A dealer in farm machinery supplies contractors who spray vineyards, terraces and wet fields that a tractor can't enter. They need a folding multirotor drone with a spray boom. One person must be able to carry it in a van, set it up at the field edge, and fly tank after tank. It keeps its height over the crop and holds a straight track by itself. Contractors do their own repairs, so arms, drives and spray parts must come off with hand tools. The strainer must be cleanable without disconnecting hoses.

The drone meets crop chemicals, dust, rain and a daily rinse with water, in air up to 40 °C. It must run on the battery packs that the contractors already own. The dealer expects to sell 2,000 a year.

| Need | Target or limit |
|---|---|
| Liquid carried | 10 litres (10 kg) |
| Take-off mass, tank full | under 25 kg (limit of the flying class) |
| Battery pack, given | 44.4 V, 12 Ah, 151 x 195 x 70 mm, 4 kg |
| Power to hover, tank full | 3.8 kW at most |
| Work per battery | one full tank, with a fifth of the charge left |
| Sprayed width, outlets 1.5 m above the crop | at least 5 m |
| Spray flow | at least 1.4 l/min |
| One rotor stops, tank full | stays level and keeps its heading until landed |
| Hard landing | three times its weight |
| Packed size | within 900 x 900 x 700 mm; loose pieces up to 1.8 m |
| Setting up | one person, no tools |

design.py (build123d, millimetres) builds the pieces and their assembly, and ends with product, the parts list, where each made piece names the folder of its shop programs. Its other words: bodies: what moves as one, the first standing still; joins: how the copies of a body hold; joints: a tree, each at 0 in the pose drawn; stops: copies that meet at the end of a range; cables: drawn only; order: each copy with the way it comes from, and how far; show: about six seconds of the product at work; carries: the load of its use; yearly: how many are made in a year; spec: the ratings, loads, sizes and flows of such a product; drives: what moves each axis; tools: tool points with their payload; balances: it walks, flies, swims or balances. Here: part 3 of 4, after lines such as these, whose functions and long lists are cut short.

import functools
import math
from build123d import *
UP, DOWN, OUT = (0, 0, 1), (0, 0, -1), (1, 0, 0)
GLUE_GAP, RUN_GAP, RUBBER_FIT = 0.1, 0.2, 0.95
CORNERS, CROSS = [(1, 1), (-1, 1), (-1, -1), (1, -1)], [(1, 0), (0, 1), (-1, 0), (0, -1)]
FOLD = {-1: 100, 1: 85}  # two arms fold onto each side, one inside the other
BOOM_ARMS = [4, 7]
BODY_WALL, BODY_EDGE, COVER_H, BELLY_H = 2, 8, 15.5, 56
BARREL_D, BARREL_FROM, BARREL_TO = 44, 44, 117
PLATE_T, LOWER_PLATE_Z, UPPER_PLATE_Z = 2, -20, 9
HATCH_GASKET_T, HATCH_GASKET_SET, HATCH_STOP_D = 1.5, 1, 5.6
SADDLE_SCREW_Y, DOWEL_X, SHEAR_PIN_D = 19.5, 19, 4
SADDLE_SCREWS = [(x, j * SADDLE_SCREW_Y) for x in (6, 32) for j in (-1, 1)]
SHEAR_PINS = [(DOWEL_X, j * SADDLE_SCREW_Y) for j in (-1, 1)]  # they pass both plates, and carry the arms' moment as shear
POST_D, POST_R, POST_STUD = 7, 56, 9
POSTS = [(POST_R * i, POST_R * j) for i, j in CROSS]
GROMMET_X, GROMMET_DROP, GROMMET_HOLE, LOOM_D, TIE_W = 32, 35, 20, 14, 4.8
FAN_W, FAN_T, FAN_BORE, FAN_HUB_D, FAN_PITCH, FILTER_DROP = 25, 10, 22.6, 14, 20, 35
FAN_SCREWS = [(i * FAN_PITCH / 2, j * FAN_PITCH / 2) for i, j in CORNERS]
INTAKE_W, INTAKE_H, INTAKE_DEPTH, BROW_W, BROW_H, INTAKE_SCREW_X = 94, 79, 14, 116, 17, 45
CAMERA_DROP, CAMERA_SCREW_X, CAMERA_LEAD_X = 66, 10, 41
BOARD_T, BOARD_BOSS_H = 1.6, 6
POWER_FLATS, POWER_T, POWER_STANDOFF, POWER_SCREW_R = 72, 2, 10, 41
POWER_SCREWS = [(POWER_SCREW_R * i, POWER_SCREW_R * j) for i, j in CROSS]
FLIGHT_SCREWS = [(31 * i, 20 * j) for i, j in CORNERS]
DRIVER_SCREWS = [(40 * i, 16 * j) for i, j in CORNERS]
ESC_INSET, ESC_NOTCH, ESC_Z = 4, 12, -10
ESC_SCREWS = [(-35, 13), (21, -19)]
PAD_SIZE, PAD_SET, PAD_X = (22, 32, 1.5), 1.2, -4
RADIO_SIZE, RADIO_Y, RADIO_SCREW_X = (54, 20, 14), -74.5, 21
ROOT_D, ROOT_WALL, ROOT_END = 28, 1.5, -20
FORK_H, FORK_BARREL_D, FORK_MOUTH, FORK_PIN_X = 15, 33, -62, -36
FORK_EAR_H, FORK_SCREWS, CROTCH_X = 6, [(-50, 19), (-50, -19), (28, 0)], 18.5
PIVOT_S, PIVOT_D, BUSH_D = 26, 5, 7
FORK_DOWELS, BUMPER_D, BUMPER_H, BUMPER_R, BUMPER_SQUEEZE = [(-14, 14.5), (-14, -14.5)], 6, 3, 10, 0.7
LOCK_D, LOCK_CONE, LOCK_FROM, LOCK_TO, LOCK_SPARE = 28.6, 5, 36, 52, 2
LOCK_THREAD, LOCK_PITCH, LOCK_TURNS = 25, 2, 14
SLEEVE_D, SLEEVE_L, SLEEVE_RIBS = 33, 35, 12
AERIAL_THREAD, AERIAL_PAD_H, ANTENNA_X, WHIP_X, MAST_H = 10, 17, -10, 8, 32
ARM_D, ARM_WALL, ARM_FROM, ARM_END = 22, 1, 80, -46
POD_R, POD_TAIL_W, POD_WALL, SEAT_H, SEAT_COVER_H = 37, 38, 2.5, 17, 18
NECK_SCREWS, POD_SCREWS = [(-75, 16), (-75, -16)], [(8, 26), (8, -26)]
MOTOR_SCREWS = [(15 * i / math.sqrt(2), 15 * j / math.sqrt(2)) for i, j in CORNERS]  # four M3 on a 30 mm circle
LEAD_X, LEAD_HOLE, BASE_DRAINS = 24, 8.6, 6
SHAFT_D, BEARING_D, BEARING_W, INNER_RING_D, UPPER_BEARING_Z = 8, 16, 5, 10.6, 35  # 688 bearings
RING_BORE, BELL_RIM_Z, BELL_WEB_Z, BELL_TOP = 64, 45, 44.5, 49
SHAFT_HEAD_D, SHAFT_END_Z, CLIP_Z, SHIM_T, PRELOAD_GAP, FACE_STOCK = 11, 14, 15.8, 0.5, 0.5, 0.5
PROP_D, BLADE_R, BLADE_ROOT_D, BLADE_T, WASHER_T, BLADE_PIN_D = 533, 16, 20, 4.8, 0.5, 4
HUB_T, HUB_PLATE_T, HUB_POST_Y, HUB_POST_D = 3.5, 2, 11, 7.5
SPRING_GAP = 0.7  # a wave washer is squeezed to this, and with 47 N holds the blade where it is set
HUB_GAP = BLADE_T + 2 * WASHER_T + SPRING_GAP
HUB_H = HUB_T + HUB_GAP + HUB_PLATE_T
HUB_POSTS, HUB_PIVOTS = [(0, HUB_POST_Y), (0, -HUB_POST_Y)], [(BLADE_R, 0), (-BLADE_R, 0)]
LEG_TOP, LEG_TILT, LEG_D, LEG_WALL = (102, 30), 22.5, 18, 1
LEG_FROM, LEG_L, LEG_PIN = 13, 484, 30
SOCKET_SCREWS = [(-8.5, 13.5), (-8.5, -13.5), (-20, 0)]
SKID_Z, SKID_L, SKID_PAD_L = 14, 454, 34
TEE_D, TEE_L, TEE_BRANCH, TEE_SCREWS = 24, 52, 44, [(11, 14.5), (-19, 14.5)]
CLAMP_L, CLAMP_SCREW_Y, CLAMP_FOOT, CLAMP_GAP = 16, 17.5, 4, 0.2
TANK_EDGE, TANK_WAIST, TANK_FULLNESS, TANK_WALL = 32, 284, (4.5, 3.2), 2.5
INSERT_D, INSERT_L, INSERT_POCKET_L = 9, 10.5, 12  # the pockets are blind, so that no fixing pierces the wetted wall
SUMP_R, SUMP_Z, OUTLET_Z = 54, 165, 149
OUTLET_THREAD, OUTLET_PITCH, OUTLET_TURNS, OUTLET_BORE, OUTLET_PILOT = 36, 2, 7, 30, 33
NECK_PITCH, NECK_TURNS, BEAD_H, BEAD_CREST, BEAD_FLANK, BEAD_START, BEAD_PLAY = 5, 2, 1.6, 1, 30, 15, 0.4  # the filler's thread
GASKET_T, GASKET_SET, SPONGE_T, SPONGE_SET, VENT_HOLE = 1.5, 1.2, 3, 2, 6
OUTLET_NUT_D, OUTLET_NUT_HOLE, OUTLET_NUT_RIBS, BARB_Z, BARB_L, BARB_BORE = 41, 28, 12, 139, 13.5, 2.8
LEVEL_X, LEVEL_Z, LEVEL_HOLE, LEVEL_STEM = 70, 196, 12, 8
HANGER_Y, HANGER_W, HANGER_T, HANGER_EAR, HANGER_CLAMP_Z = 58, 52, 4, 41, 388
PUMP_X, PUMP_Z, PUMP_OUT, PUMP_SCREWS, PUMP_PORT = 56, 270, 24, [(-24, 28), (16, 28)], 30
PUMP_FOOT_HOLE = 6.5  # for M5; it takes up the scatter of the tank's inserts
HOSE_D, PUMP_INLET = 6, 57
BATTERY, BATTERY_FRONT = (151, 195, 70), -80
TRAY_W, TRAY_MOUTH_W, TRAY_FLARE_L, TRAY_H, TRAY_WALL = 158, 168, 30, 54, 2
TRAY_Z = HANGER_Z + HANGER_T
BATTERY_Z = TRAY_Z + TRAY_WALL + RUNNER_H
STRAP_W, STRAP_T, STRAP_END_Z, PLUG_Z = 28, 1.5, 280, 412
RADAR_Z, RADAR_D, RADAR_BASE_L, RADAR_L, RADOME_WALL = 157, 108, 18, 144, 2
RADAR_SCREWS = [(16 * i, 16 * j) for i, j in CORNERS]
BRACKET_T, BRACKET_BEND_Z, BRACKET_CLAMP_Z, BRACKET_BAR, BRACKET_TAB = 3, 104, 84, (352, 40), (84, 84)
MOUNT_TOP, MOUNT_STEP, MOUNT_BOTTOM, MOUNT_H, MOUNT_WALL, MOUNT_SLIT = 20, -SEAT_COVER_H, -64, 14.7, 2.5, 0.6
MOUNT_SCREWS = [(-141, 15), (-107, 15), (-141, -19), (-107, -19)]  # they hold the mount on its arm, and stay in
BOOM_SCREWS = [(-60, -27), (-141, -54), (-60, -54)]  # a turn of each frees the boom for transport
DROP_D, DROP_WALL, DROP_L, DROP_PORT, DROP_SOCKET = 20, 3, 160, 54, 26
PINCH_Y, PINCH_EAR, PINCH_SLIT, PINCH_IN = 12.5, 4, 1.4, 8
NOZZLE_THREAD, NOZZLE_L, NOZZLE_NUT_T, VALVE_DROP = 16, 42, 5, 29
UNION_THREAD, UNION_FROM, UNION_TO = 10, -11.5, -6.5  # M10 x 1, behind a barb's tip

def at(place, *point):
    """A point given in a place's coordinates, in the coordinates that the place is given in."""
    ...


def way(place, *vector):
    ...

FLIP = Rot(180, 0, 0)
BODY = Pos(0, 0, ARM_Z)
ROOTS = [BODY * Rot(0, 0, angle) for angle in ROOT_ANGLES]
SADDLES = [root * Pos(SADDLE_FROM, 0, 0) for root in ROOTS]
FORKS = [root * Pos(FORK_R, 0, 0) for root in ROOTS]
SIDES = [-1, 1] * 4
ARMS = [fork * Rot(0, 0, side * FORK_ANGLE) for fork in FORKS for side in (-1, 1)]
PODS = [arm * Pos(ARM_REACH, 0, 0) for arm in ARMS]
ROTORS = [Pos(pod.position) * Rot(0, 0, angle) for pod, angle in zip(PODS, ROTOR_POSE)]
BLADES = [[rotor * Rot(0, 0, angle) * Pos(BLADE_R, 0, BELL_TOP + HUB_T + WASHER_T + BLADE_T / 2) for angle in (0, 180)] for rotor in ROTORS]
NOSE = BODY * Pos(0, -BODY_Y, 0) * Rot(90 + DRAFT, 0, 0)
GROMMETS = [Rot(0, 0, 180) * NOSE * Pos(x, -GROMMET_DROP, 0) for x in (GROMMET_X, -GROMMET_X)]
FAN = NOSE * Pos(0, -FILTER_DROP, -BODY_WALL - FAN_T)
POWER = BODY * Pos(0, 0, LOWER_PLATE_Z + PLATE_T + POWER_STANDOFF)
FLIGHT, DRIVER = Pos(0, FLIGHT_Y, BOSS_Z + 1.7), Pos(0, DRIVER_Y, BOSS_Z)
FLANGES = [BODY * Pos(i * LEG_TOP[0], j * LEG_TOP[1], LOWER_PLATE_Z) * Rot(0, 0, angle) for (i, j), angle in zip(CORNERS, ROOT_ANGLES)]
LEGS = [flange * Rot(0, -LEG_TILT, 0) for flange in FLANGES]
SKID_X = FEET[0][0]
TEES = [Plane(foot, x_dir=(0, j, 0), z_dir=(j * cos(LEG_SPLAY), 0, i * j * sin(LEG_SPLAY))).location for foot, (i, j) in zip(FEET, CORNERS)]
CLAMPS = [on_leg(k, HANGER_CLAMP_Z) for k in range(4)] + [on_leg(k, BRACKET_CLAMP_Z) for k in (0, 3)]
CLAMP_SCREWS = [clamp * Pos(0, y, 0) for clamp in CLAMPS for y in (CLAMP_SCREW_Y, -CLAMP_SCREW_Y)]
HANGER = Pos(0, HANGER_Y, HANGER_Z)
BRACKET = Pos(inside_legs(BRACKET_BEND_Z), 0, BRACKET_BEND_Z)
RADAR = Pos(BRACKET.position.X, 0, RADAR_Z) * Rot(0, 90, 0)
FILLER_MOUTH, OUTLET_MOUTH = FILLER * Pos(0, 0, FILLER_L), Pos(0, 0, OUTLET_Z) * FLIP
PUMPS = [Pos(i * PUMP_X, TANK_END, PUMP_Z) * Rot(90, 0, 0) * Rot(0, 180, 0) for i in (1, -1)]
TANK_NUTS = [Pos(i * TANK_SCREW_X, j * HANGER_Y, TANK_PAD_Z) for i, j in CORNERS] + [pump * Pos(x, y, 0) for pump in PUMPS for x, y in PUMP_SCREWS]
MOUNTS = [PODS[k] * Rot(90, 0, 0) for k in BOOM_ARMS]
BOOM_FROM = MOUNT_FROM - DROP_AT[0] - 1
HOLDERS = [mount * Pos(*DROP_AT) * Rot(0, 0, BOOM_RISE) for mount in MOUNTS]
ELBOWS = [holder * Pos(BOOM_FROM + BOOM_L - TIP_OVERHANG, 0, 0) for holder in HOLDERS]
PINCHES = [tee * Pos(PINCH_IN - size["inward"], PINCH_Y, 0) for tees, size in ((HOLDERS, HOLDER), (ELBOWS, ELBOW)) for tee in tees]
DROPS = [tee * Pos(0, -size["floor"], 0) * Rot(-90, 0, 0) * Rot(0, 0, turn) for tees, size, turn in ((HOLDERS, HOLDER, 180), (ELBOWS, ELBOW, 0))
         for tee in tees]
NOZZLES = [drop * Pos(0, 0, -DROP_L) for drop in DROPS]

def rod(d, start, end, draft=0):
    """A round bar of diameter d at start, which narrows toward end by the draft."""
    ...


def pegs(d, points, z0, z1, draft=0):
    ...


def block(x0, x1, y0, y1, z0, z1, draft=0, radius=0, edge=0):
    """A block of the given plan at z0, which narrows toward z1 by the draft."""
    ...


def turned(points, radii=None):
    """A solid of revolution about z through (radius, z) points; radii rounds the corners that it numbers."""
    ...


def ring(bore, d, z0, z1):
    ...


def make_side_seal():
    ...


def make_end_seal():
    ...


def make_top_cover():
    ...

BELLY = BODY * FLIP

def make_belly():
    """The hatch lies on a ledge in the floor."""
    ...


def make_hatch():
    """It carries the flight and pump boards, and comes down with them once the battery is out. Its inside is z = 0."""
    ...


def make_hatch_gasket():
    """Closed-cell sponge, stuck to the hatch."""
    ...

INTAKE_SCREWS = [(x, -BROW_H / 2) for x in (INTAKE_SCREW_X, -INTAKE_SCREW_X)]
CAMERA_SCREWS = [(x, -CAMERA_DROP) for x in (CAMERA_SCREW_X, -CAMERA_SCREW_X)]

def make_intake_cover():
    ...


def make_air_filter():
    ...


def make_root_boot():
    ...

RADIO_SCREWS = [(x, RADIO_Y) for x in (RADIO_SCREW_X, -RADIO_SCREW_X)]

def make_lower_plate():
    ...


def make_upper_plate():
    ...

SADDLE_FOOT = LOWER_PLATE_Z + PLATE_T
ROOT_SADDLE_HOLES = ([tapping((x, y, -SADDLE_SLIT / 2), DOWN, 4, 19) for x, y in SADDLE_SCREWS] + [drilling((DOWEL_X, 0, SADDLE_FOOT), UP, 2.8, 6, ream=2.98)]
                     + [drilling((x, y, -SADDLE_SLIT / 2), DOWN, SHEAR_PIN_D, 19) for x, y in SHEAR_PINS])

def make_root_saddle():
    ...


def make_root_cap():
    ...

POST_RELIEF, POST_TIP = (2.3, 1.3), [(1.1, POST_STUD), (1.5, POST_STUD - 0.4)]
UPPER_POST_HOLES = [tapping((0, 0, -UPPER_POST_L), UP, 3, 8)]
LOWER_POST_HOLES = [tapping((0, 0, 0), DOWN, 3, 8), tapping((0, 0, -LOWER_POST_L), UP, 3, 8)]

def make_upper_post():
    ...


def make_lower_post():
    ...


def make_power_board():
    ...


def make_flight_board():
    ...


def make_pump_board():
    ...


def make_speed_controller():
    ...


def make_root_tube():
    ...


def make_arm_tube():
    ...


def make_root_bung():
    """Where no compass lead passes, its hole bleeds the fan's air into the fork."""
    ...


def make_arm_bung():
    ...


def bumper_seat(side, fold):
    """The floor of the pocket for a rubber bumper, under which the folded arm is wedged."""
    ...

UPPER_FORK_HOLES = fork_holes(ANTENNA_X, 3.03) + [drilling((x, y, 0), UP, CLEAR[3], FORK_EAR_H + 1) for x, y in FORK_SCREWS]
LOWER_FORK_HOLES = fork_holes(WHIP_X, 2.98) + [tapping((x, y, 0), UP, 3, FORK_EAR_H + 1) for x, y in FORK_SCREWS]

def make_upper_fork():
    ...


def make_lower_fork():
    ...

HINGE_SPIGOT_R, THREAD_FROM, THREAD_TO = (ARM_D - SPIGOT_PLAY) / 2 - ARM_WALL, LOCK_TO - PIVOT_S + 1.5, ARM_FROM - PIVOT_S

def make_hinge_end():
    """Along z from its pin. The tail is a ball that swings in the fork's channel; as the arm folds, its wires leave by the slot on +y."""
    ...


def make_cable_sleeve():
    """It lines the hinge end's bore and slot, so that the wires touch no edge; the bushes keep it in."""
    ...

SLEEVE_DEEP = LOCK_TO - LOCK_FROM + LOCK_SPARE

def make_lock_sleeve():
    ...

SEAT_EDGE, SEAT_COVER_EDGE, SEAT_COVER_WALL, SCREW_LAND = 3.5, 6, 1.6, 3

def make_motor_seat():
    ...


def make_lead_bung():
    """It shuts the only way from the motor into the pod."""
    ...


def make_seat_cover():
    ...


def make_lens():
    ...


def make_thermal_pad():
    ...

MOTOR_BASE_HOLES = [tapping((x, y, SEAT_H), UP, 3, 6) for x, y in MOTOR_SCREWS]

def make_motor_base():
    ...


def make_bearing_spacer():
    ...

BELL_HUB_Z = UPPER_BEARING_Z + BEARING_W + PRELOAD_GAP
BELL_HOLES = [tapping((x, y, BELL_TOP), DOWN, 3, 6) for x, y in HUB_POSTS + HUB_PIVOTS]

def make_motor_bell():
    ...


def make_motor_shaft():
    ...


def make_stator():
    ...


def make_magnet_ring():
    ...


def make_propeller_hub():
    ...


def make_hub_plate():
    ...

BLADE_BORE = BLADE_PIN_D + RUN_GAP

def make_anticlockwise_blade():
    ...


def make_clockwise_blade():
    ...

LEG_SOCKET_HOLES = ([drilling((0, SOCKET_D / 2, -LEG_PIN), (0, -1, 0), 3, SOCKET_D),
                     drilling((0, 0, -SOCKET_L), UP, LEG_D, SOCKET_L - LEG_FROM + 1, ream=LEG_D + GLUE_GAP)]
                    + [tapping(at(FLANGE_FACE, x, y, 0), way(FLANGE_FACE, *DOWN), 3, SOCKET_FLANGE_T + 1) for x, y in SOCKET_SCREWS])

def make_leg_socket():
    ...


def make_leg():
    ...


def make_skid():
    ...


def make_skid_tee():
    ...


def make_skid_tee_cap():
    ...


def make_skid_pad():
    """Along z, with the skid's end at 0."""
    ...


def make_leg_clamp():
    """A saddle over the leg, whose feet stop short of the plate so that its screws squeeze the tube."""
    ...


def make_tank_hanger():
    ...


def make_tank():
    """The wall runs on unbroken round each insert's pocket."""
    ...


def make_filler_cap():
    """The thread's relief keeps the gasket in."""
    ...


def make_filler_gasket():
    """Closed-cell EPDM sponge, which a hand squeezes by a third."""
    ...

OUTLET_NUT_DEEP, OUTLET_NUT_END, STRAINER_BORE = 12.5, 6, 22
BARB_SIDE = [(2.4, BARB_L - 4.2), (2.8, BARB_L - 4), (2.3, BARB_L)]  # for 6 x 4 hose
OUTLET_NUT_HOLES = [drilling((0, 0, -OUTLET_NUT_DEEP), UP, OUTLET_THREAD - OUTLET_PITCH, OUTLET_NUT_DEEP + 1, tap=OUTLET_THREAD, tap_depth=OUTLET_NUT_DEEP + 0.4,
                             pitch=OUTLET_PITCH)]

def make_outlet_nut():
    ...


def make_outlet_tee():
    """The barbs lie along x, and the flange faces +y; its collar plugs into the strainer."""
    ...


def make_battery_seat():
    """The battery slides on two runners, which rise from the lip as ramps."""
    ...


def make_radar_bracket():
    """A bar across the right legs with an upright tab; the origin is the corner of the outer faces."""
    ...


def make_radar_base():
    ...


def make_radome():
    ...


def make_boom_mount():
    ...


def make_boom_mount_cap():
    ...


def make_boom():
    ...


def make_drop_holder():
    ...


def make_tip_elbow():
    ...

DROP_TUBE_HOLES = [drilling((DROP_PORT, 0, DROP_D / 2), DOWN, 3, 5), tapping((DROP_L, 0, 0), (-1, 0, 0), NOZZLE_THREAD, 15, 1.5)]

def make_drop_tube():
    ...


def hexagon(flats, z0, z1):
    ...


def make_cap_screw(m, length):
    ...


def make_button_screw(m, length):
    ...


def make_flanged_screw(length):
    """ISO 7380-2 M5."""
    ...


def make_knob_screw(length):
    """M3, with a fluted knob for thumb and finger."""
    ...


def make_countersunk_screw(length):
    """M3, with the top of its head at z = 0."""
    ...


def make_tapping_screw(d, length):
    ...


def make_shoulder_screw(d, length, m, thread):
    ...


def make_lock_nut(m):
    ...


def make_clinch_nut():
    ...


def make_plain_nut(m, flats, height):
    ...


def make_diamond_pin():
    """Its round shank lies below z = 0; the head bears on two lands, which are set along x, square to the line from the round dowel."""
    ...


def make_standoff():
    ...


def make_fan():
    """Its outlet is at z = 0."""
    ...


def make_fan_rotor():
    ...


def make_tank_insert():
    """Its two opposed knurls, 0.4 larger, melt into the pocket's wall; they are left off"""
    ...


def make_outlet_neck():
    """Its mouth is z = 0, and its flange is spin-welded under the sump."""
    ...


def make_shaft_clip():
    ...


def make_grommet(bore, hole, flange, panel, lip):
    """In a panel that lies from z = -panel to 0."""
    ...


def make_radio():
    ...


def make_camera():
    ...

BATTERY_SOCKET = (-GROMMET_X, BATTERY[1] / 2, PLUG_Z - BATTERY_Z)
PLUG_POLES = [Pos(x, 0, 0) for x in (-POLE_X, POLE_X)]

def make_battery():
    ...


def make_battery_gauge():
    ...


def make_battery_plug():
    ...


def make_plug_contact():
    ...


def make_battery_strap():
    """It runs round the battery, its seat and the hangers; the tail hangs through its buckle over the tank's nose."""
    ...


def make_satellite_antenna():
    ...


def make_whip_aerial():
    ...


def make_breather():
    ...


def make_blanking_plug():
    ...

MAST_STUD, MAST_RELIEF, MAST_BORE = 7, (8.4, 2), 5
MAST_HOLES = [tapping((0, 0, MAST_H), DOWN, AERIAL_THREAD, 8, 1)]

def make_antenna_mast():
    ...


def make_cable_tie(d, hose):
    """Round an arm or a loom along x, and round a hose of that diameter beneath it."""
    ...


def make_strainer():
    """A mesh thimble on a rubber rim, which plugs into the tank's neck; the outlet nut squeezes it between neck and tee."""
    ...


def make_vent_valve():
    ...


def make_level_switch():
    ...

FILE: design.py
def make_pump():
    """It stands on its foot at z = 0, the shaft along x: motor, crank case and valve head, with the inlet barb on top."""
    with BuildPart() as part:
        add(rod(38, (-46, 0, PUMP_OUT), (10, 0, PUMP_OUT)))
        add(block(6, 48, -21, 21, 2, PUMP_OUT + 21, radius=5, edge=3))
        add(block(-32, 24, -14, 35, 0, 3, radius=5))
        add(block(-28, 8, -8, 8, 2, 8))
        add(rod(5, (PUMP_PORT, 0, PUMP_OUT), (PUMP_PORT, 0, PUMP_INLET)))
        add(pegs(PUMP_FOOT_HOLE, PUMP_SCREWS, 0, 3), mode=Mode.SUBTRACT)
        add([rod(5.05, (-46, 0, PUMP_OUT), (20, 0, PUMP_OUT)), rod(25, (-38, 0, PUMP_OUT), (0, 0, PUMP_OUT))], mode=Mode.SUBTRACT)
        add([rod(3, (PUMP_PORT, 0, PUMP_OUT), (PUMP_PORT, 0, PUMP_INLET)), rod(10, (PUMP_PORT, -6, PUMP_OUT), (PUMP_PORT, 21, PUMP_OUT))], mode=Mode.SUBTRACT)
    return part.part


def make_pump_rotor():
    return turned([(0, -45), (2.5, -45), (2.5, -37.9), (12, -37.9), (12, -0.1), (2.5, -0.1), (2.5, 19), (0, 19)])


SENSOR_L = 42


def union_side(tip):
    """The side of a barb for 6 x 4 hose that ends at tip, with the thread for its nut."""
    r = UNION_THREAD / 2
    return [(r, tip + UNION_FROM), (r, tip + UNION_TO), (BARB_SIDE[0][0], tip + UNION_TO), *[(x, tip + z - BARB_L) for x, z in BARB_SIDE]]


def make_hose_nut():
    """It squeezes the hose onto the barb, whose tip is z = 0."""
    r = UNION_THREAD / 2
    with BuildPart() as part:
        add(hexagon(12, UNION_FROM, 0))
        add(turned([(0, UNION_FROM), (r, UNION_FROM), (r, UNION_TO + 1), (HOSE_D / 2 + 0.3, -3), (HOSE_D / 2 + 0.1, 0), (0, 0)]), mode=Mode.SUBTRACT)
    return part.part


def make_flow_sensor():
    shoulder = SENSOR_L + UNION_FROM
    return turned([(1.5, -7), (5, -7), (5, 0), (9, 0), (9, 5), (13, 7), (13, 27), (7, shoulder), *union_side(SENSOR_L), (1.5, SENSOR_L)])


def make_y_fitting():
    """The stem points to -x."""
    with BuildPart() as part:
        add([rod(13, (-20, 0, 0), (0, 0, 0))] + [rod(13, (-2, 0, z), (20, 0, z)) for z in (6, -6)])
        add([rod(HOSE_D, (-20, 0, 0), (-6, 0, 0)), rod(4, (-7, 0, 0), (3, 0, 0)), rod(3.8, (2, 0, -6), (2, 0, 6))], mode=Mode.SUBTRACT)
        add([rod(HOSE_D, (1, 0, z), (20, 0, z)) for z in (6, -6)], mode=Mode.SUBTRACT)
    return part.part


def make_hose_barb():
    """Its saddle lies on a drop tube that runs along x."""
    with BuildPart() as part:
        add(turned([(BARB_BORE / 2, -3), (6, -3), (6, BARB_L + UNION_FROM), *union_side(BARB_L), (BARB_BORE / 2, BARB_L)]))
        add(rod(DROP_D, (-8, 0, -DROP_D / 2), (8, 0, -DROP_D / 2)), mode=Mode.SUBTRACT)
    return part.part


def make_nozzle_body():
    """It hangs from z = 0, with the anti-drip valve's branch toward -x. It is turned until its fan lies along the boom; its nut then locks and seals it."""
    r, neck = NOZZLE_THREAD / 2, -NOZZLE_NUT_T - 1.5
    with BuildPart() as part:
        add(turned([(0, 12), (r, 12), (r, neck), (10.5, neck), (10.5, -14), (8, -17), (8, -NOZZLE_L - 10), (0, -NOZZLE_L - 10)]))
        add(rod(14, (0, 0, -VALVE_DROP), (-12, 0, -VALVE_DROP)))
        add(pegs(5, [(0, 0)], -NOZZLE_L - 10, 12), mode=Mode.SUBTRACT)
    return part.part


def make_valve_nut():
    return turned([(7, 9), (12, 9), (13, 12), (13, 26), (11, 29), (0, 29), (0, 12), (7, 12)])


def make_valve_bonnet():
    return turned([(0, 29), (7, 29), (7, 33), (11, 34), (11, 37), (5, 42), (0, 42)])


def make_nozzle_cap():
    with BuildPart() as part:
        add(turned([(0, 0), (12, 0), (12, -14), (7, -24), (6, -33), (3, -39), (0, -39)]))
        add(block(-16, 16, -2, 2, -14, -3, radius=1.5))
        add(turned([(0, 0), (8, 0), (8, -10), (2.5, -10), (2.5, -34), (0.6, -36), (0.6, -39), (0, -39)]), mode=Mode.SUBTRACT)
        add(block(-7, 7, -0.5, 0.5, -39, -37), mode=Mode.SUBTRACT)
    return part.part


def make_radar_motor():
    with BuildPart() as part:
        add(turned([(0, 2.5), (32, 2.5), (32, 12), (22, 14), (22, 26), (4.03, 26), (4.03, 14), (0, 14)]))
        add(pegs(4, RADAR_SCREWS, 2.5, 10), mode=Mode.SUBTRACT)
    return part.part


def make_radar_antenna():
    with BuildPart() as part:
        add(turned([(0, 14), (4, 14), (4, 27), (24, 27), (24, 32), (0, 32)]))
        add(block(-5, 5, -38, 38, 31, RADAR_L - 12, radius=2))
        with Locations(Pos(5, 0, 82) * Rot(0, 90, 0)):
            with GridLocations(22, 17, 4, 4):
                Box(12, 9, 0.6)
    return part.part


# Places of the small parts
def spots(places, points, z=0.0, turn=Location()):
    return [place * Pos(x, y, z) * turn for place in places for x, y in points]


ALONG_X, INTO_TUBE = Rot(0, 90, 0), Plane((0, 0, 0), x_dir=(0, -1, 0), z_dir=(-1, 0, 0)).location
CENTRE = [(0, 0)]
PIVOTS = spots(ARMS, [(PIVOT_S, 0)])
HINGES = [pivot * ALONG_X * Rot(0, 0, 90 - 90 * side) for pivot, side in zip(PIVOTS, SIDES)]
BUMPERS = [fork * turn * bumper_seat(hand * side, FOLD[side]) for hand, turn in ((1, Location()), (-1, FLIP)) for fork in FORKS for side in (-1, 1)]
TOP_PADS, UNDER_PADS = spots(FORKS, [(ANTENNA_X, 0)], AERIAL_PAD_H), spots(FORKS, [(WHIP_X, 0)], -AERIAL_PAD_H, FLIP)
BEARINGS = [pod * Pos(0, 0, z) for pod in PODS for z in (UPPER_BEARING_Z, SEAT_H)]
BLADE_WASHERS = [place * Pos(0, 0, z) for z in (-BLADE_T / 2 - WASHER_T, BLADE_T / 2) for pair in BLADES for place in pair]
RADIO = BODY * Pos(0, RADIO_Y, SADDLE_FOOT)
CAMERA = NOSE * Pos(0, -CAMERA_DROP, INTAKE_DEPTH - BODY_WALL)
PACK = Pos(0, BATTERY_FRONT + BATTERY[1] / 2, BATTERY_Z)
PLUG = PACK * Pos(BATTERY_SOCKET)
PUMP_SHAFTS = [pump * Pos(0, 0, PUMP_OUT) * ALONG_X for pump in PUMPS]
FLOW_SENSORS = [pump * Pos(PUMP_PORT, 21, PUMP_OUT) * Rot(-90, 0, 0) for pump in PUMPS]
TIE_S, Y_FITTING_AT = 112, (236, 0, -38)
Y_FITTINGS = [ARMS[k] * Pos(Y_FITTING_AT) * Rot(0, 15, 0) for k in BOOM_ARMS]
BARBS = [drop * Pos(DROP_D / 2, 0, -DROP_PORT) * ALONG_X for drop in DROPS]
UNIONS = spots(BARBS, CENTRE, BARB_L) + spots(FLOW_SENSORS, CENTRE, SENSOR_L)
CLINCH_NUTS = spots(CLAMP_SCREWS[:8], CENTRE, -LEG_D / 2 - HANGER_T, FLIP) + spots(CLAMP_SCREWS[8:], CENTRE, -LEG_D / 2 - BRACKET_T, FLIP)
VALVES = [nozzle * Pos(0, 0, -VALVE_DROP) * Rot(0, -90, 0) for nozzle in NOZZLES]


def copies(piece, places):
    return [place * piece for place in places]


if __name__ == "__main__":
    assembly = Compound(children=[
        BODY * Pos(0, 0, LOWER_PLATE_Z) * make_lower_plate(),  # Lower plate-1
        BODY * Pos(0, 0, UPPER_PLATE_Z) * make_upper_plate(),  # Upper plate-1
        *copies(make_root_saddle(), SADDLES),  # Root saddle
        *copies(make_root_cap(), SADDLES),  # Root cap
        *copies(make_root_tube(), SADDLES),  # Root tube
        *copies(rod(3, (0, 0, 0), (0, 0, 6)), spots(SADDLES, [(DOWEL_X, 0)], SADDLE_FOOT)),  # Root dowel
        *copies(make_button_screw(4, 10), spots(SADDLES, SADDLE_SCREWS, LOWER_PLATE_Z, FLIP)),  # Saddle screw
        *copies(make_button_screw(4, 20), spots(SADDLES, SADDLE_SCREWS, UPPER_PLATE_Z + PLATE_T)),  # Root cap screw
        *copies(ring(2.4, SHEAR_PIN_D, 0, 32), spots(SADDLES, SHEAR_PINS, LOWER_PLATE_Z - 0.5)),  # Shear pin
        *copies(make_root_bung(), spots(FORKS, [(ROOT_END, 0)], 0, INTO_TUBE)),  # Root bung
        *copies(make_root_boot(), spots(ROOTS, [(BARREL_TO, 0)], 0, ALONG_X)),  # Root boot
        *copies(make_upper_post(), spots([BODY], POSTS, SADDLE_FOOT, FLIP)),  # Upper post
        *copies(make_lower_post(), spots([BODY], POSTS, LOWER_PLATE_Z)),  # Lower post
        BODY * make_top_cover(),  # Top cover-1
        BELLY * make_belly(),  # Belly-1
        *copies(make_side_seal(), [BODY, BODY * Rot(0, 0, 180)]),  # Side seal
        *copies(make_end_seal(), [BODY, BODY * Rot(0, 0, 180)]),  # End seal
        *copies(make_button_screw(3, 12), spots([BODY], POSTS, COVER_H)),  # Cover screw
        BELLY * Pos(0, 0, BELLY_H - BODY_WALL) * make_hatch(),  # Hatch-1
        BELLY * Pos(0, 0, BELLY_H - BODY_WALL - HATCH_GASKET_T) * make_hatch_gasket(),  # Hatch gasket-1
        *copies(make_countersunk_screw(12), spots([BELLY], POSTS, BELLY_H)),  # Hatch screw
        *copies(make_grommet(LOOM_D, GROMMET_HOLE, 25, BODY_WALL, 2), GROMMETS),  # Grommet
        *copies(make_cable_tie(LOOM_D, 0), spots(GROMMETS, CENTRE, -BODY_WALL - 2 - TIE_W / 2, Rot(0, 0, -90) * ALONG_X)),  # Loom tie
        NOSE * make_intake_cover(),  # Intake cover-1
        NOSE * Pos(0, -FILTER_DROP, 0) * make_air_filter(),  # Air filter-1
        FAN * make_fan(),  # Fan-1
        FAN * make_fan_rotor(),  # Fan rotor-1
        *copies(make_cap_screw(2, 16), spots([FAN], FAN_SCREWS, FAN_T + BODY_WALL)),  # Fan screw
        *copies(make_plain_nut(2, 4, 1.6), spots([FAN], FAN_SCREWS, 0, FLIP)),  # Fan nut
        *copies(make_button_screw(3, 20), spots([NOSE], INTAKE_SCREWS, INTAKE_DEPTH)),  # Intake screw
        *copies(make_lock_nut(3), spots([NOSE], INTAKE_SCREWS, -BODY_WALL, FLIP)),  # Intake nut
        CAMERA * make_camera(),  # Camera-1
        *copies(make_cap_screw(2, 6), spots([NOSE], CAMERA_SCREWS, INTAKE_DEPTH)),  # Camera screw
        POWER * make_power_board(),  # Power board-1
        *copies(make_standoff(), spots([BODY], POWER_SCREWS, SADDLE_FOOT)),  # Standoff
        *copies(make_lock_nut(3), spots([BODY], POWER_SCREWS, LOWER_PLATE_Z, FLIP)),  # Standoff nut
        *copies(make_button_screw(3, 8), spots([POWER], POWER_SCREWS, POWER_T)),  # Power board screw
        FLIGHT * make_flight_board(),  # Flight board-1
        *copies(make_grommet(2.3, 4, 6.5, BOARD_T, 1.7), spots([FLIGHT], FLIGHT_SCREWS, BOARD_T)),  # Damper
        *copies(make_tapping_screw(2.2, 9.5), spots([FLIGHT], FLIGHT_SCREWS, BOARD_T + 1.7)),  # Flight board screw
        DRIVER * make_pump_board(),  # Pump board-1
        *copies(make_tapping_screw(2.2, 6.5), spots([DRIVER], DRIVER_SCREWS, BOARD_T)),  # Pump board screw
        RADIO * make_radio(),  # Radio-1
        *copies(make_button_screw(3, 22), spots([BODY], RADIO_SCREWS, SADDLE_FOOT + RADIO_SIZE[2])),  # Radio screw
        *copies(make_lock_nut(3), spots([BODY], RADIO_SCREWS, LOWER_PLATE_Z, FLIP)),  # Radio nut
        *copies(make_upper_fork(), FORKS),  # Upper fork

        *copies(make_lower_fork(), spots(FORKS, CENTRE, 0, FLIP)),  # Lower fork
        *copies(make_cap_screw(3, 12), spots(FORKS, FORK_SCREWS, FORK_EAR_H)),  # Fork screw
        *copies(rod(3, (0, 0, 0), (0, 0, 8)), spots(FORKS, FORK_DOWELS[:1], -4)),  # Fork dowel
        *copies(make_diamond_pin(), spots(FORKS, FORK_DOWELS[1:])),  # Diamond pin
        *copies(rod(BUMPER_D, (0, 0, 0), (0, 0, -BUMPER_H), 9.5), BUMPERS),  # Fold bumper
        TOP_PADS[3] * make_antenna_mast(),  # Antenna mast-1
        TOP_PADS[1] * make_satellite_antenna(),  # Satellite antenna-1
        TOP_PADS[3] * Pos(0, 0, MAST_H) * make_satellite_antenna(),  # Compass antenna-1
        *copies(make_whip_aerial(), UNDER_PADS[::2]),  # Whip aerial
        UNDER_PADS[3] * make_breather(),  # Breather-1
        *copies(make_blanking_plug(), [*TOP_PADS[::2], UNDER_PADS[1]]),  # Blanking plug
        *copies(make_shoulder_screw(PIVOT_D, 2 * FORK_H, 4, 6), spots(PIVOTS, CENTRE, -FORK_H)),  # Hinge pin
        *copies(make_lock_nut(4), spots(PIVOTS, CENTRE, -FORK_H, FLIP)),  # Hinge nut
        *copies(make_hinge_end(), HINGES),  # Hinge end
        *copies(ring(PIVOT_D + 0.05, BUSH_D + 0.04, 5.3, 10.3), [pivot * turn for pivot in PIVOTS for turn in (Location(), FLIP)]),  # Hinge bush
        *copies(make_cable_sleeve(), HINGES),  # Cable sleeve
        *copies(make_arm_tube(), spots(ARMS, [(ARM_FROM, 0)])),  # Arm tube
        *copies(make_arm_bung(), spots(PODS, [(ARM_END, 0)], 0, INTO_TUBE)),  # Arm bung
        *copies(make_lock_sleeve(), spots(ARMS, [(LOCK_FROM, 0)], 0, ALONG_X)),  # Lock sleeve
        *copies(make_motor_seat(), PODS),  # Motor seat
        *copies(make_lead_bung(), spots(PODS, [(LEAD_X, 0)], SEAT_H - POD_WALL)),  # Lead bung
        *copies(make_seat_cover(), spots(PODS, CENTRE, 0, FLIP)),  # Seat cover
        *copies(make_tapping_screw(2.9, 9.5), spots(PODS, NECK_SCREWS + POD_SCREWS, -SCREW_LAND, FLIP)),  # Seat screw
        *copies(make_lens(), PODS[:4]),  # Rear lens
        *copies(make_lens(), PODS[4:]),  # Front lens
        *copies(make_thermal_pad(), spots(PODS, [(PAD_X, 0)], ESC_Z - PAD_SET)),  # Thermal pad
        *copies(make_speed_controller(), spots(PODS, CENTRE, ESC_Z)),  # Speed controller
        *copies(make_tapping_screw(2.2, 6.5), spots(PODS, ESC_SCREWS, ESC_Z + BOARD_T)),  # Controller screw
        *copies(make_motor_base(), PODS),  # Motor base
        *copies(make_button_screw(3, 8), spots(PODS, MOTOR_SCREWS, SEAT_H - POD_WALL, FLIP)),  # Motor screw
        *copies(make_stator(), PODS),  # Stator
        *copies(ring(INNER_RING_D + 0.1, BEARING_D, 0, BEARING_W), BEARINGS),  # Bearing outer ring
        *copies(ring(SHAFT_D, INNER_RING_D, 0, BEARING_W), BEARINGS),  # Bearing inner ring
        *copies(make_bearing_spacer(), spots(PODS, CENTRE, SEAT_H + BEARING_W)),  # Bearing spacer
        *copies(make_motor_bell(), ROTORS),  # Motor bell
        *copies(make_magnet_ring(), ROTORS),  # Magnet ring
        *copies(make_motor_shaft(), ROTORS),  # Motor shaft
        *copies(ring(SHAFT_D + 0.1, INNER_RING_D - 0.2, 0, PRELOAD_GAP), spots(ROTORS, CENTRE, BELL_HUB_Z - PRELOAD_GAP)),  # Wave washer
        *copies(ring(SHAFT_D + 0.1, 10, 0, SHIM_T), spots(ROTORS, CENTRE, SEAT_H - SHIM_T)),  # Shaft shim
        *copies(make_shaft_clip(), spots(ROTORS, CENTRE, CLIP_Z)),  # Shaft clip
        *copies(make_propeller_hub(), spots(ROTORS, CENTRE, BELL_TOP)),  # Propeller hub
        *copies(make_hub_plate(), spots(ROTORS, CENTRE, BELL_TOP + HUB_T + HUB_GAP)),  # Hub plate
        *copies(make_cap_screw(3, 16), spots(ROTORS, HUB_POSTS, BELL_TOP + HUB_H)),  # Hub screw
        *copies(make_shoulder_screw(BLADE_PIN_D, HUB_H, 3, 4.5), spots(ROTORS, HUB_PIVOTS, BELL_TOP)),  # Blade screw
        *copies(ring(4.1, 13, 0, WASHER_T), BLADE_WASHERS),  # Blade washer
        *copies(ring(BLADE_BORE, 12, 0, SPRING_GAP), spots(sum(BLADES, []), CENTRE, BLADE_T / 2 + WASHER_T)),  # Blade spring
        *copies(make_anticlockwise_blade(), sum(BLADES[::2], [])),  # Anticlockwise blade
        *copies(make_clockwise_blade(), sum(BLADES[1::2], [])),  # Clockwise blade
        *copies(make_leg_socket(), LEGS),  # Leg socket
        *copies(make_button_screw(3, 8), spots(FLANGES, SOCKET_SCREWS, PLATE_T)),  # Socket screw
        *copies(make_leg(), spots(LEGS, CENTRE, -LEG_FROM, ALONG_X)),  # Leg
        *copies(ring(1.8, 3, -11, 11), spots(LEGS, CENTRE, -LEG_PIN, Rot(90, 0, 0))),  # Leg pin
        *copies(make_skid_tee(), spots(TEES, CENTRE, 0, FLIP)),  # Skid tee
        *copies(make_skid_tee_cap(), TEES),  # Skid tee cap
        *copies(make_tapping_screw(2.9, 9.5), spots(TEES, TEE_SCREWS, SCREW_LAND)),  # Tee screw
        *copies(make_skid(), [Pos(x, -SKID_L / 2, SKID_Z) * Rot(0, 0, 90) for x in (SKID_X, -SKID_X)]),  # Skid
        *copies(make_skid_pad(), [Pos(i * SKID_X, j * SKID_L / 2, SKID_Z) * Rot(-90 * j, 0, 0) for i, j in CORNERS]),  # Skid pad
        *copies(make_leg_clamp(), CLAMPS),  # Leg clamp
        *copies(make_button_screw(4, 12), spots(CLAMP_SCREWS, CENTRE, CLAMP_GAP + CLAMP_FOOT - LEG_D / 2)),  # Clamp screw
        *copies(make_clinch_nut(), CLINCH_NUTS),  # Clinch nut
        *copies(make_tank_hanger(), [HANGER, Rot(0, 0, 180) * HANGER]),  # Tank hanger
        Location() * make_tank(),  # Tank-1
        *copies(make_tank_insert(), TANK_NUTS),  # Tank insert
        OUTLET_MOUTH * make_outlet_neck(),  # Outlet neck-1
        *copies(make_flanged_screw(16), spots(TANK_NUTS[:4], CENTRE, HANGER_T + TRAY_WALL)),  # Tank screw
        FILLER_MOUTH * Pos(0, 0, SPONGE_SET) * make_filler_cap(),  # Filler cap-1
        FILLER_MOUTH * Pos(0, 0, SPONGE_SET - SPONGE_T) * make_filler_gasket(),  # Filler gasket-1
        FILLER_MOUTH * Pos(0, 0, SPONGE_SET) * make_vent_valve(),  # Vent valve-1
        OUTLET_MOUTH * make_outlet_nut(),  # Outlet nut-1
        Pos(0, 0, BARB_Z) * Rot(90, 0, 0) * make_outlet_tee(),  # Outlet tee-1
        Pos(0, 0, OUTLET_Z - GASKET_SET) * make_strainer(),  # Strainer-1
        Pos(LEVEL_X, 0, LEVEL_Z + TANK_WALL) * make_grommet(LEVEL_STEM * RUBBER_FIT, LEVEL_HOLE + 0.4, 14.5, TANK_WALL, GASKET_T),  # Level grommet-1
        Pos(LEVEL_X, 0, LEVEL_Z) * make_level_switch(),  # Level switch-1
        *copies(make_pump(), PUMPS),  # Pump
        *copies(make_pump_rotor(), PUMP_SHAFTS),  # Pump rotor
        *copies(make_button_screw(5, 12), spots(PUMPS, PUMP_SCREWS, 3)),  # Pump screw
        *copies(make_flow_sensor(), FLOW_SENSORS),  # Flow sensor
        Pos(0, 0, TRAY_Z + TRAY_H) * FLIP * make_battery_seat(),  # Battery seat-1
        PACK * make_battery(),  # Battery-1
        Pos(-26, BATTERY_FRONT, PLUG_Z) * make_battery_gauge(),  # Battery gauge-1
        PLUG * make_battery_plug(),  # Battery plug-1
        *copies(make_plug_contact(), [PLUG * pole for pole in PLUG_POLES]),  # Plug contact
        Location() * make_battery_strap(),  # Battery strap-1
        BRACKET * make_radar_bracket(),  # Radar bracket-1
        RADAR * make_radar_base(),  # Radar base-1
        RADAR * make_radome(),  # Radome-1
        RADAR * make_radar_motor(),  # Radar motor-1
        RADAR * make_radar_antenna(),  # Radar antenna-1
        *copies(make_button_screw(4, 12), spots([RADAR], RADAR_SCREWS, -BRACKET_T, FLIP)),  # Radar screw
        *copies(make_boom_mount(), spots(MOUNTS, CENTRE, -MOUNT_SLIT / 2, FLIP)),  # Boom mount
        *copies(make_boom_mount_cap(), spots(MOUNTS, CENTRE, MOUNT_SLIT / 2)),  # Boom mount cap
        *copies(make_tapping_screw(2.9, 13), spots(MOUNTS, MOUNT_SCREWS, MOUNT_SLIT / 2 + SCREW_LAND)),  # Mount screw
        *copies(make_knob_screw(25), spots(MOUNTS, BOOM_SCREWS, MOUNT_SLIT / 2 + MOUNT_H)),  # Boom screw
        *copies(make_lock_nut(3), spots(MOUNTS, BOOM_SCREWS, -MOUNT_SLIT / 2 - SCREW_LAND, FLIP)),  # Boom nut
        *copies(make_boom(), spots(HOLDERS, [(BOOM_FROM, 0)])),  # Boom
        *copies(make_drop_holder(), HOLDERS),  # Drop holder
        *copies(make_tip_elbow(), ELBOWS),  # Tip elbow
        *copies(make_cap_screw(3, 12), spots(PINCHES, CENTRE, PINCH_EAR)),  # Pinch screw
        *copies(make_lock_nut(3), spots(PINCHES, CENTRE, -PINCH_EAR, FLIP)),  # Pinch nut
        *copies(make_drop_tube(), spots(DROPS, CENTRE, 0, ALONG_X)),  # Drop tube
        *copies(make_hose_barb(), BARBS),  # Hose barb
        *copies(make_hose_nut(), UNIONS),  # Hose nut
        *copies(make_plain_nut(NOZZLE_THREAD, 20, NOZZLE_NUT_T), spots(NOZZLES, CENTRE, 0, FLIP)),  # Nozzle nut
        *copies(make_nozzle_body(), NOZZLES),  # Nozzle body
        *copies(make_valve_nut(), VALVES),  # Valve nut
        *copies(make_valve_bonnet(), VALVES),  # Valve bonnet
        *copies(make_nozzle_cap(), spots(NOZZLES, CENTRE, -NOZZLE_L)),  # Nozzle cap
        *copies(make_y_fitting(), Y_FITTINGS),  # Y fitting
        *copies(make_cable_tie(ARM_D, HOSE_D), [ARMS[4] * Pos(TIE_S + 26, 0, 0), *spots([ARMS[k] for k in BOOM_ARMS], [(TIE_S, 0)])]),  # Hose tie
        *copies(make_cable_tie(ARM_D, 0), spots([ARMS[0], ARMS[3]], [(TIE_S, 0)])),  # Arm tie
    ])


# What the product is made of, and how it works
def made(name, material, finish, **more):
    return {name: {"folder": name.lower().replace(" ", "_"), "material": material, "finish": finish, **more}}


def bought(name, sold_as, material, finish, grams, **more):
    return {name: {"bought": sold_as, "material": material, "finish": finish, "grams": grams, **more}}


def standard(size, *uses):
    return {name: {"bought": size, "material": STAINLESS, "finish": "stainless steel"} for name in uses}


def thread(male, d, pitch, start, end):
    return {"male": male, "d": d, "pitch": pitch, "from": list(start), "to": list(end)}


def tapped(holes):
    return [thread(False, h["tap"], h["pitch"], h["at"], Vector(h["at"]) + Vector(h["along"]) * h["tap_depth"]) for h in holes if "tap" in h]


def union(male, tip):
    return thread(male, UNION_THREAD, 1, (0, 0, tip + UNION_FROM), (0, 0, tip + UNION_TO))


def named(piece, count=1, lot=0):
    """The names of that many copies of a piece, in its lot-th lot of that many."""
    return [f"{piece}-{lot * count + n}" for n in range(1, count + 1)]


def joined(first, second, how, count=1, each=1):
    return [[f"{first}-{k + 1}", f"{second}-{k // each + 1}", how] for k in range(count * each)]


def put(names, side=UP, travel=40):
    return {"put": [names] if isinstance(names, str) else names, "from": list(side), "travel": travel}


def screw_on(name, mouth):
    return {**put(name, way(mouth, *UP), 32), "lead": NECK_PITCH, "at": list(mouth.position)}


def group(name, first, *steps):
    return {"group": name, "steps": [{"put": [first]}, *steps]}


def cable(d, finish, *stations):
    """A cable through (body, place, points) stations. Three more numbers in a point are its heading; else it heads from the point before to the next."""
    path = [(body, Vector(at(place, *point[:3])), point[3:] and way(place, *point[3:])) for body, place, points in stations for point in points]
    runs = [b - a for (_, a, _), (_, b, _) in zip(path, path[1:])]
    ways = [runs[0], *[a / a.length ** 2 + b / b.length ** 2 for a, b in zip(runs, runs[1:])], runs[-1]]
    through = [[body, list(point), list(Vector(given or heading).normalized())] for (body, point, given), heading in zip(path, ways)]
    return {"d": d, "finish": finish, "through": through}


ALLOY, HARD_ALLOY, SHEET, CAST = "aluminium 6061-T6", "aluminium 7075-T6", "aluminium 5052-H32", "aluminium A380"
NYLON, STAINLESS = "PA6-GF30", "stainless steel 304"
BLACK, PAINTED, ANODISED, WHITE, GREY = "#1c1d20 plastic", "#1a1b1d paint", "black anodised", "#e6e6e2 plastic", "#a9aaa9 plastic"
MOTOR = "frameless outrunner motor set 6010, 130 KV, 44.4 V, 770 W"
PUMP = "DC motor 44.4 V 20 W with diaphragm pump head, 1.2 l/min at 3 bar, with a bypass relief valve set to 4 bar, FKM"
FAN_UNIT = "axial fan 25 x 25 x 10 with its motor, 5 V 0.6 W, 4 m3/h"
RADAR_UNIT = "rotating 24 GHz radar module 12 V 12 W, with its motor"
NOZZLE = "nozzle body M16 with anti-drip check valve and quarter-turn flat fan cap, 110 deg, 0.4 l/min"
PACK_NAME = "lithium polymer battery pack 12S 44.4 V 12 Ah in a hard case, with protection board, SMBus fuel gauge and thermistor"
CONNECTOR = "two-pole keyed anti-spark connector 150 A with four signal pins"
AERIAL_STUD = [thread(True, AERIAL_THREAD, 1, (0, 0, 0), (0, 0, -5))]

PIECES = {
    **made("Lower plate", HARD_ALLOY, ANODISED),
    **made("Upper plate", HARD_ALLOY, ANODISED),
    **made("Root saddle", ALLOY, "aluminium", threads=tapped(ROOT_SADDLE_HOLES)),
    **made("Root cap", ALLOY, "aluminium"),
    **made("Root tube", ALLOY, ANODISED),
    **made("Root boot", "rubber EPDM", "black rubber"),
    **made("Upper post", ALLOY, "aluminium", threads=tapped(UPPER_POST_HOLES) + [thread(True, 3, 0.5, (0, 0, POST_RELIEF[1]), (0, 0, POST_STUD))]),
    **made("Lower post", ALLOY, "aluminium", threads=tapped(LOWER_POST_HOLES)),
    **made("Top cover", "PC-ABS", WHITE),
    **made("Belly", "PC-ABS", WHITE),
    **made("Side seal", "silicone", "#e6e6e2 rubber"),
    **made("End seal", "silicone", "#e6e6e2 rubber"),
    **made("Hatch", "PC-ABS", WHITE),
    **made("Hatch gasket", "foam", "black foam"),
    **made("Intake cover", "PC-ABS", BLACK),
    **made("Air filter", "foam", "black foam"),
    **made("Power board", "FR4", "green"),
    **made("Flight board", "FR4", "green"),
    **made("Pump board", "FR4", "green"),
    **made("Speed controller", "FR4", "green"),
    **made("Upper fork", CAST, PAINTED, threads=tapped(UPPER_FORK_HOLES)),
    **made("Lower fork", CAST, PAINTED, threads=tapped(LOWER_FORK_HOLES)),
    **made("Antenna mast", ALLOY, ANODISED, threads=tapped(MAST_HOLES) + [thread(True, AERIAL_THREAD, 1, (0, 0, -MAST_RELIEF[1]), (0, 0, -MAST_STUD))]),
    **made("Hinge end", HARD_ALLOY, ANODISED, threads=[thread(True, LOCK_THREAD, LOCK_PITCH, (0, 0, THREAD_FROM + 1.5), (0, 0, THREAD_TO - 1.5))]),
    **made("Arm tube", ALLOY, ANODISED),
    **made("Cable sleeve", "silicone", "black rubber"),
    **made("Root bung", "rubber EPDM", "black rubber"),
    **made("Arm bung", "rubber EPDM", "black rubber"),
    **made("Lead bung", "rubber EPDM", "black rubber"),
    **made("Lock sleeve", NYLON, BLACK, threads=[thread(False, LOCK_THREAD, LOCK_PITCH, (0, 0, SLEEVE_L), (0, 0, SLEEVE_DEEP))]),
    **made("Motor seat", NYLON, BLACK),
    **made("Seat cover", CAST, PAINTED),
    **made("Front lens", "PC", "#ff4a22 plastic", folder="lens"),
    **made("Rear lens", "PC", "#35c860 plastic", folder="lens"),
    **made("Thermal pad", "silicone", "grey rubber"),
    **made("Motor base", CAST, "#8e1f1c paint", threads=tapped(MOTOR_BASE_HOLES)),
    **made("Bearing spacer", ALLOY, "aluminium"),
    **made("Motor bell", CAST, PAINTED, threads=tapped(BELL_HOLES)),
    **made("Motor shaft", "stainless steel 303", "stainless steel"),
    **made("Propeller hub", CAST, PAINTED),
    **made("Hub plate", ALLOY, ANODISED),
    **made("Anticlockwise blade", NYLON, BLACK),
    **made("Clockwise blade", NYLON, BLACK),
    **made("Leg socket", CAST, PAINTED, threads=tapped(LEG_SOCKET_HOLES)),
    **made("Leg", HARD_ALLOY, ANODISED),
    **made("Skid", ALLOY, ANODISED),
    **made("Skid tee", NYLON, BLACK),
    **made("Skid tee cap", NYLON, BLACK),
    **made("Skid pad", "rubber EPDM", "black rubber"),
    **made("Leg clamp", NYLON, BLACK),
    **made("Tank hanger", SHEET, ANODISED),
    **made("Tank", "HDPE", "#e4e3d3 plastic"),
    **made("Filler cap", "PP", BLACK),
    **made("Filler gasket", "foam", "black foam"),
    **made("Outlet nut", "PP", BLACK, threads=tapped(OUTLET_NUT_HOLES)),
    **made("Outlet tee", "acetal (POM)", BLACK),
    **made("Battery seat", "PC-ABS", BLACK),
    **made("Radar bracket", SHEET, ANODISED),
    **made("Radar base", "ASA", BLACK),
    **made("Radome", "ASA", GREY),
    **made("Boom mount", NYLON, GREY),
    **made("Boom mount cap", NYLON, GREY),
    **made("Drop holder", NYLON, BLACK),
    **made("Tip elbow", NYLON, "#34363a plastic"),
    **made("Drop tube", "PVC", BLACK, threads=tapped(DROP_TUBE_HOLES)),
    # Every screw that goes into a metal thread without a lock nut has a patch of thread-locker
    **standard("ISO7380 M3x8", "Power board screw", "Motor screw", "Socket screw"),
    **standard("ISO10642 M3x12", "Hatch screw"),
    **standard("ISO7380 M3x12", "Cover screw"),
    **standard("ISO7380 M3x22", "Radio screw"),
    **standard("ISO7380 M3x20", "Intake screw"),
    **standard("ISO7380 M4x10", "Saddle screw"),
    **standard("ISO7380 M4x12", "Radar screw", "Clamp screw"),
    **standard("ISO7380 M4x20", "Root cap screw"),
    **standard("ISO7380 M5x12", "Pump screw"),
    **bought("Tank screw", "flanged button head socket screw ISO 7380-2 M5 x 16, A2", STAINLESS, "stainless steel", 3.3,
             threads=[thread(True, 5, 0.8, (0, 0, 0), (0, 0, -16))]),
    **standard("ISO4762 M2x6", "Camera screw"),
    **standard("ISO4762 M2x16", "Fan screw"),
    **standard("ISO4032 M2", "Fan nut"),
    **standard("ISO4762 M3x12", "Fork screw", "Pinch screw"),
    **bought("Boom screw", "fluted knob 16 x 12 with a stud M3 x 25, A2", "PA6 and stainless steel", BLACK, 3.5,
             threads=[thread(True, 3, 0.5, (0, 0, 0), (0, 0, -25))]),
    **standard("ISO4762 M3x16", "Hub screw"),
    **standard("TAPPING 2.2x6.5", "Pump board screw", "Controller screw"),
    **standard("TAPPING 2.2x9.5", "Flight board screw"),
    **standard("TAPPING 2.9x9.5", "Seat screw", "Tee screw"),
    **standard("TAPPING 2.9x13", "Mount screw"),
    **standard("ISO10511 M3", "Intake nut", "Pinch nut", "Radio nut", "Standoff nut", "Boom nut"),
    **standard("ISO10511 M4", "Hinge nut"),
    **standard("CLINCH M4", "Clinch nut"),
    **standard("ISO2338 3x6", "Root dowel"),
    **standard("ISO2338 3x8", "Fork dowel"),
    **bought("Diamond pin", "diamond locating pin 3 x 8, with a round shank 3 m6 x 4", STAINLESS, "stainless steel", 0.3),
    "Fold bumper": {"bought": "FOOT 6x3"},
    **standard("DIN6799 6", "Shaft clip"),
    "Bearing outer ring": {"bought": "BEARING 688"}, "Bearing inner ring": {"bought": "BEARING 688"},
    # Wave washers and blade springs are drawn flat
    **bought("Wave washer", "wave washer 8.1 x 10.4, 0.9 high when free", "stainless spring steel 301", "stainless steel", 0.1, flexible=True),
    **bought("Blade spring", "single-wave washer 4.2 x 12 x 0.3, 94 N/mm, 1.2 high when free", "stainless spring steel 301", "stainless steel", 0.2,
             flexible=True),
    **bought("Shaft shim", "shim ring 8 x 10 x 0.5", STAINLESS, "stainless steel", 0.1),
    **bought("Leg pin", "spring pin ISO 8752 3 x 22", STAINLESS, "stainless steel", 0.8),
    **bought("Shear pin", "spring pin ISO 8752 4 x 32", STAINLESS, "stainless steel", 1.9),
    **bought("Standoff", "hexagon standoff M3 x 10, male and female", ALLOY, "aluminium", 0.7,
             threads=[thread(True, 3, 0.5, (0, 0, 0), (0, 0, -6)), thread(False, 3, 0.5, (0, 0, POWER_STANDOFF), (0, 0, POWER_STANDOFF - 7))]),
    **bought("Hinge pin", "shoulder screw 5 x 30, M4, A2", STAINLESS, "stainless steel", 6.5, threads=[thread(True, 4, 0.7, (0, 0, 0), (0, 0, -6))]),
    **bought("Blade screw", "shoulder screw 4 x 12, M3, A2", STAINLESS, "stainless steel", 2.3, threads=[thread(True, 3, 0.5, (0, 0, 0), (0, 0, -4.5))]),
    **bought("Hinge bush", "bronze-backed PTFE bush 5 x 7 x 5", "phosphor bronze", "bronze", 0.7),
    **bought("Blade washer", "PTFE washer 4.1 x 13 x 0.5", "PTFE", WHITE, 0.1),
    **bought("Tank insert", "knurled heat-set insert M5, 9.4 x 10.5", ALLOY, "aluminium", 1.3,
             threads=[thread(False, 5, 0.8, (0, 0, 0), (0, 0, -INSERT_L))]),
    **bought("Outlet neck", "spin-weld tank fitting M36 x 2, 30 bore", "HDPE", "#e4e3d3 plastic", 7,
             threads=[thread(True, OUTLET_THREAD, OUTLET_PITCH, (0, 0, 0), (0, 0, -OUTLET_NUT_DEEP - 1))]),
    **bought("Boom", "carbon fibre tube 14 x 12, cut to 1540", "carbon fibre", BLACK, 98),
    **bought("Grommet", "rubber grommet for a 20 mm hole, 20 x 14, 2 mm panel", "rubber", "black rubber", 2),
    **bought("Damper", "silicone damping grommet with brass sleeve, for a 4 mm hole, 1.6 mm panel", "silicone", "blue rubber", 0.1),
    **bought("Stator", MOTOR, "copper on silicon steel", "copper", 145),
    **bought("Magnet ring", MOTOR, "steel and NdFeB", PAINTED, 38),
    **bought("Camera", "wide-angle camera module 5 V 1 W, IP67", "ABS", BLACK, 12,
             threads=[thread(False, 2, 0.4, (x, 0, 0), (x, 0, -5)) for x, _ in CAMERA_SCREWS]),
    **bought("Fan", FAN_UNIT, "PBT-GF30", BLACK, 4.6),
    **bought("Fan rotor", FAN_UNIT, "PBT-GF30", BLACK, 3.2),
    **bought("Radio", "2.4 GHz radio link and RTK receiver module 5 V 4 W", ALLOY, "aluminium", 35),
    **bought("Satellite antenna", "helical GNSS antenna 28 x 50, M10 x 1 stud", "ABS", BLACK, 22, threads=AERIAL_STUD),
    **bought("Compass antenna", "helical GNSS antenna 28 x 50 with built-in I2C compass 5 V, M10 x 1 stud", "ABS", BLACK, 24, threads=AERIAL_STUD),
    **bought("Whip aerial", "2.4 GHz whip antenna 110 mm, M10 x 1 stud", "ABS", BLACK, 12, threads=AERIAL_STUD),
    **bought("Breather", "breather drain plug M10 x 1", "PA6", BLACK, 2.5, threads=AERIAL_STUD),
    **bought("Blanking plug", "screw plug M10 x 1, nylon", "PA6", BLACK, 0.8, threads=AERIAL_STUD),
    **bought("Battery", PACK_NAME, "PC-ABS", "#26272b plastic", 3999),
    **bought("Battery gauge", PACK_NAME, "PC", "#40d060 plastic", 1),
    **bought("Battery plug", CONNECTOR, "PA6", BLACK, 13),
    **bought("Plug contact", CONNECTOR, "brass C360", "brass", 11),
    **bought("Battery strap", "webbing strap 28 x 800 with cam buckle", "fabric", "#3a3c40 fabric", 35, flexible=True),
    **bought("Pump", PUMP, "PP and aluminium", BLACK, 190, threads=[thread(False, 10, 1, (PUMP_PORT, 21, PUMP_OUT), (PUMP_PORT, 12, PUMP_OUT))]),
    **bought("Pump rotor", PUMP, STAINLESS, "steel", 60),
    **bought("Flow sensor", "flow and pressure sensor 5 V, 0.2 to 3 l/min, M10 x 1", "acetal (POM)", BLACK, 22,
             threads=[thread(True, 10, 1, (0, 0, 0), (0, 0, -7)), union(True, SENSOR_L)]),
    **bought("Level switch", "optical level sensor 5 V, 8 mm stem", "PP", WHITE, 4),
    **bought("Level grommet", "sealing grommet for an 8 mm stem, 2.5 mm wall", "rubber EPDM", "black rubber", 0.5),
    **bought("Strainer", "strainer gasket for a neck of 30 bore, with a 50 mesh thimble", "rubber EPDM", "black rubber", 4),
    **bought("Vent valve", "duckbill vent valve for a 6 mm hole, 2.5 mm wall", "rubber FKM", "black rubber", 0.4),
    **bought("Radar motor", RADAR_UNIT, ALLOY, "aluminium", 150, threads=[thread(False, 4, 0.7, (x, y, 2.5), (x, y, 10)) for x, y in RADAR_SCREWS]),
    **bought("Radar antenna", RADAR_UNIT, "FR4 on aluminium", "green", 110),
    **bought("Hose barb", "solvent-weld saddle for 20 mm pipe, with a barb for 6 x 4 hose", "PVC", BLACK, 1.5, threads=[union(True, BARB_L)]),
    **bought("Hose nut", "union nut M10 x 1 that clamps 6 x 4 hose", "acetal (POM)", BLACK, 1, threads=[union(False, 0)]),
    **bought("Nozzle nut", "sealing lock nut M16 x 1.5 with PTFE ring", "acetal (POM)", BLACK, 1,
             threads=[thread(False, NOZZLE_THREAD, 1.5, (0, 0, 0), (0, 0, NOZZLE_NUT_T))]),
    **bought("Y fitting", "push-in Y fitting for 6 mm hose", "acetal (POM)", BLACK, 9),
    **bought("Nozzle body", NOZZLE, "acetal (POM)", BLACK, 17, threads=[thread(True, NOZZLE_THREAD, 1.5, (0, 0, -NOZZLE_NUT_T - 1.5), (0, 0, 12))]),
    **bought("Valve nut", NOZZLE, "acetal (POM)", "#c8603a plastic", 7),
    **bought("Valve bonnet", NOZZLE, "acetal (POM)", BLACK, 4),
    **bought("Nozzle cap", NOZZLE, "acetal (POM)", "#2a8fc4 plastic", 8),
    **bought("Hose tie", "cable tie 4.8 x 160", "PA6", BLACK, 1, flexible=True),
    **bought("Loom tie", "cable tie 4.8 x 120", "PA6", BLACK, 0.6, flexible=True),
    **bought("Arm tie", "cable tie 4.8 x 120", "PA6", BLACK, 0.8, flexible=True),
}

BODIES = {"frame": [], "filler cap": ["Filler cap-1", "Filler gasket-1", "Vent valve-1"], "outlet nut": ["Outlet nut-1"],
          "radar": ["Radar antenna-1"], "fan": ["Fan rotor-1"], "pump 1": ["Pump rotor-1"], "pump 2": ["Pump rotor-2"]}
ON_ARM = {"Hinge end": 1, "Hinge bush": 2, "Cable sleeve": 1, "Arm tube": 1, "Motor seat": 1, "Seat cover": 1, "Seat screw": 4, "Thermal pad": 1,
          "Speed controller": 1, "Controller screw": 2, "Motor base": 1, "Motor screw": 4, "Stator": 1, "Bearing outer ring": 2, "Bearing spacer": 1,
          "Arm bung": 1, "Lead bung": 1}
ON_ROTOR = {"Bearing inner ring": 2, "Motor bell": 1, "Magnet ring": 1, "Motor shaft": 1, "Wave washer": 1, "Shaft clip": 1, "Propeller hub": 1,
            "Hub plate": 1, "Hub screw": 2, "Blade screw": 2, "Blade washer": 2, "Blade spring": 2, "Shaft shim": 1}
ON_BOOM = {"Boom mount": 1, "Boom mount cap": 1, "Mount screw": len(MOUNT_SCREWS), "Boom screw": len(BOOM_SCREWS), "Boom nut": len(BOOM_SCREWS),
           "Boom": 1, "Drop holder": 1, "Tip elbow": 1, "Y fitting": 1}
NOZZLE_PARTS = ["Nozzle body", "Valve nut", "Valve bonnet", "Nozzle cap"]
ON_DROP = ["Pinch screw", "Pinch nut", "Drop tube", "Hose barb", "Hose nut", "Nozzle nut", *NOZZLE_PARTS]


def lot_of(counts, lot):
    return [name for piece, count in counts.items() for name in named(piece, count, lot)]


def joint(name, on, place, axis=UP, kind="hinge", **more):
    return {"name": name, "type": kind, "on": on, "moves": name, "at": list(place.position), "axis": list(way(place, *axis)), **more}
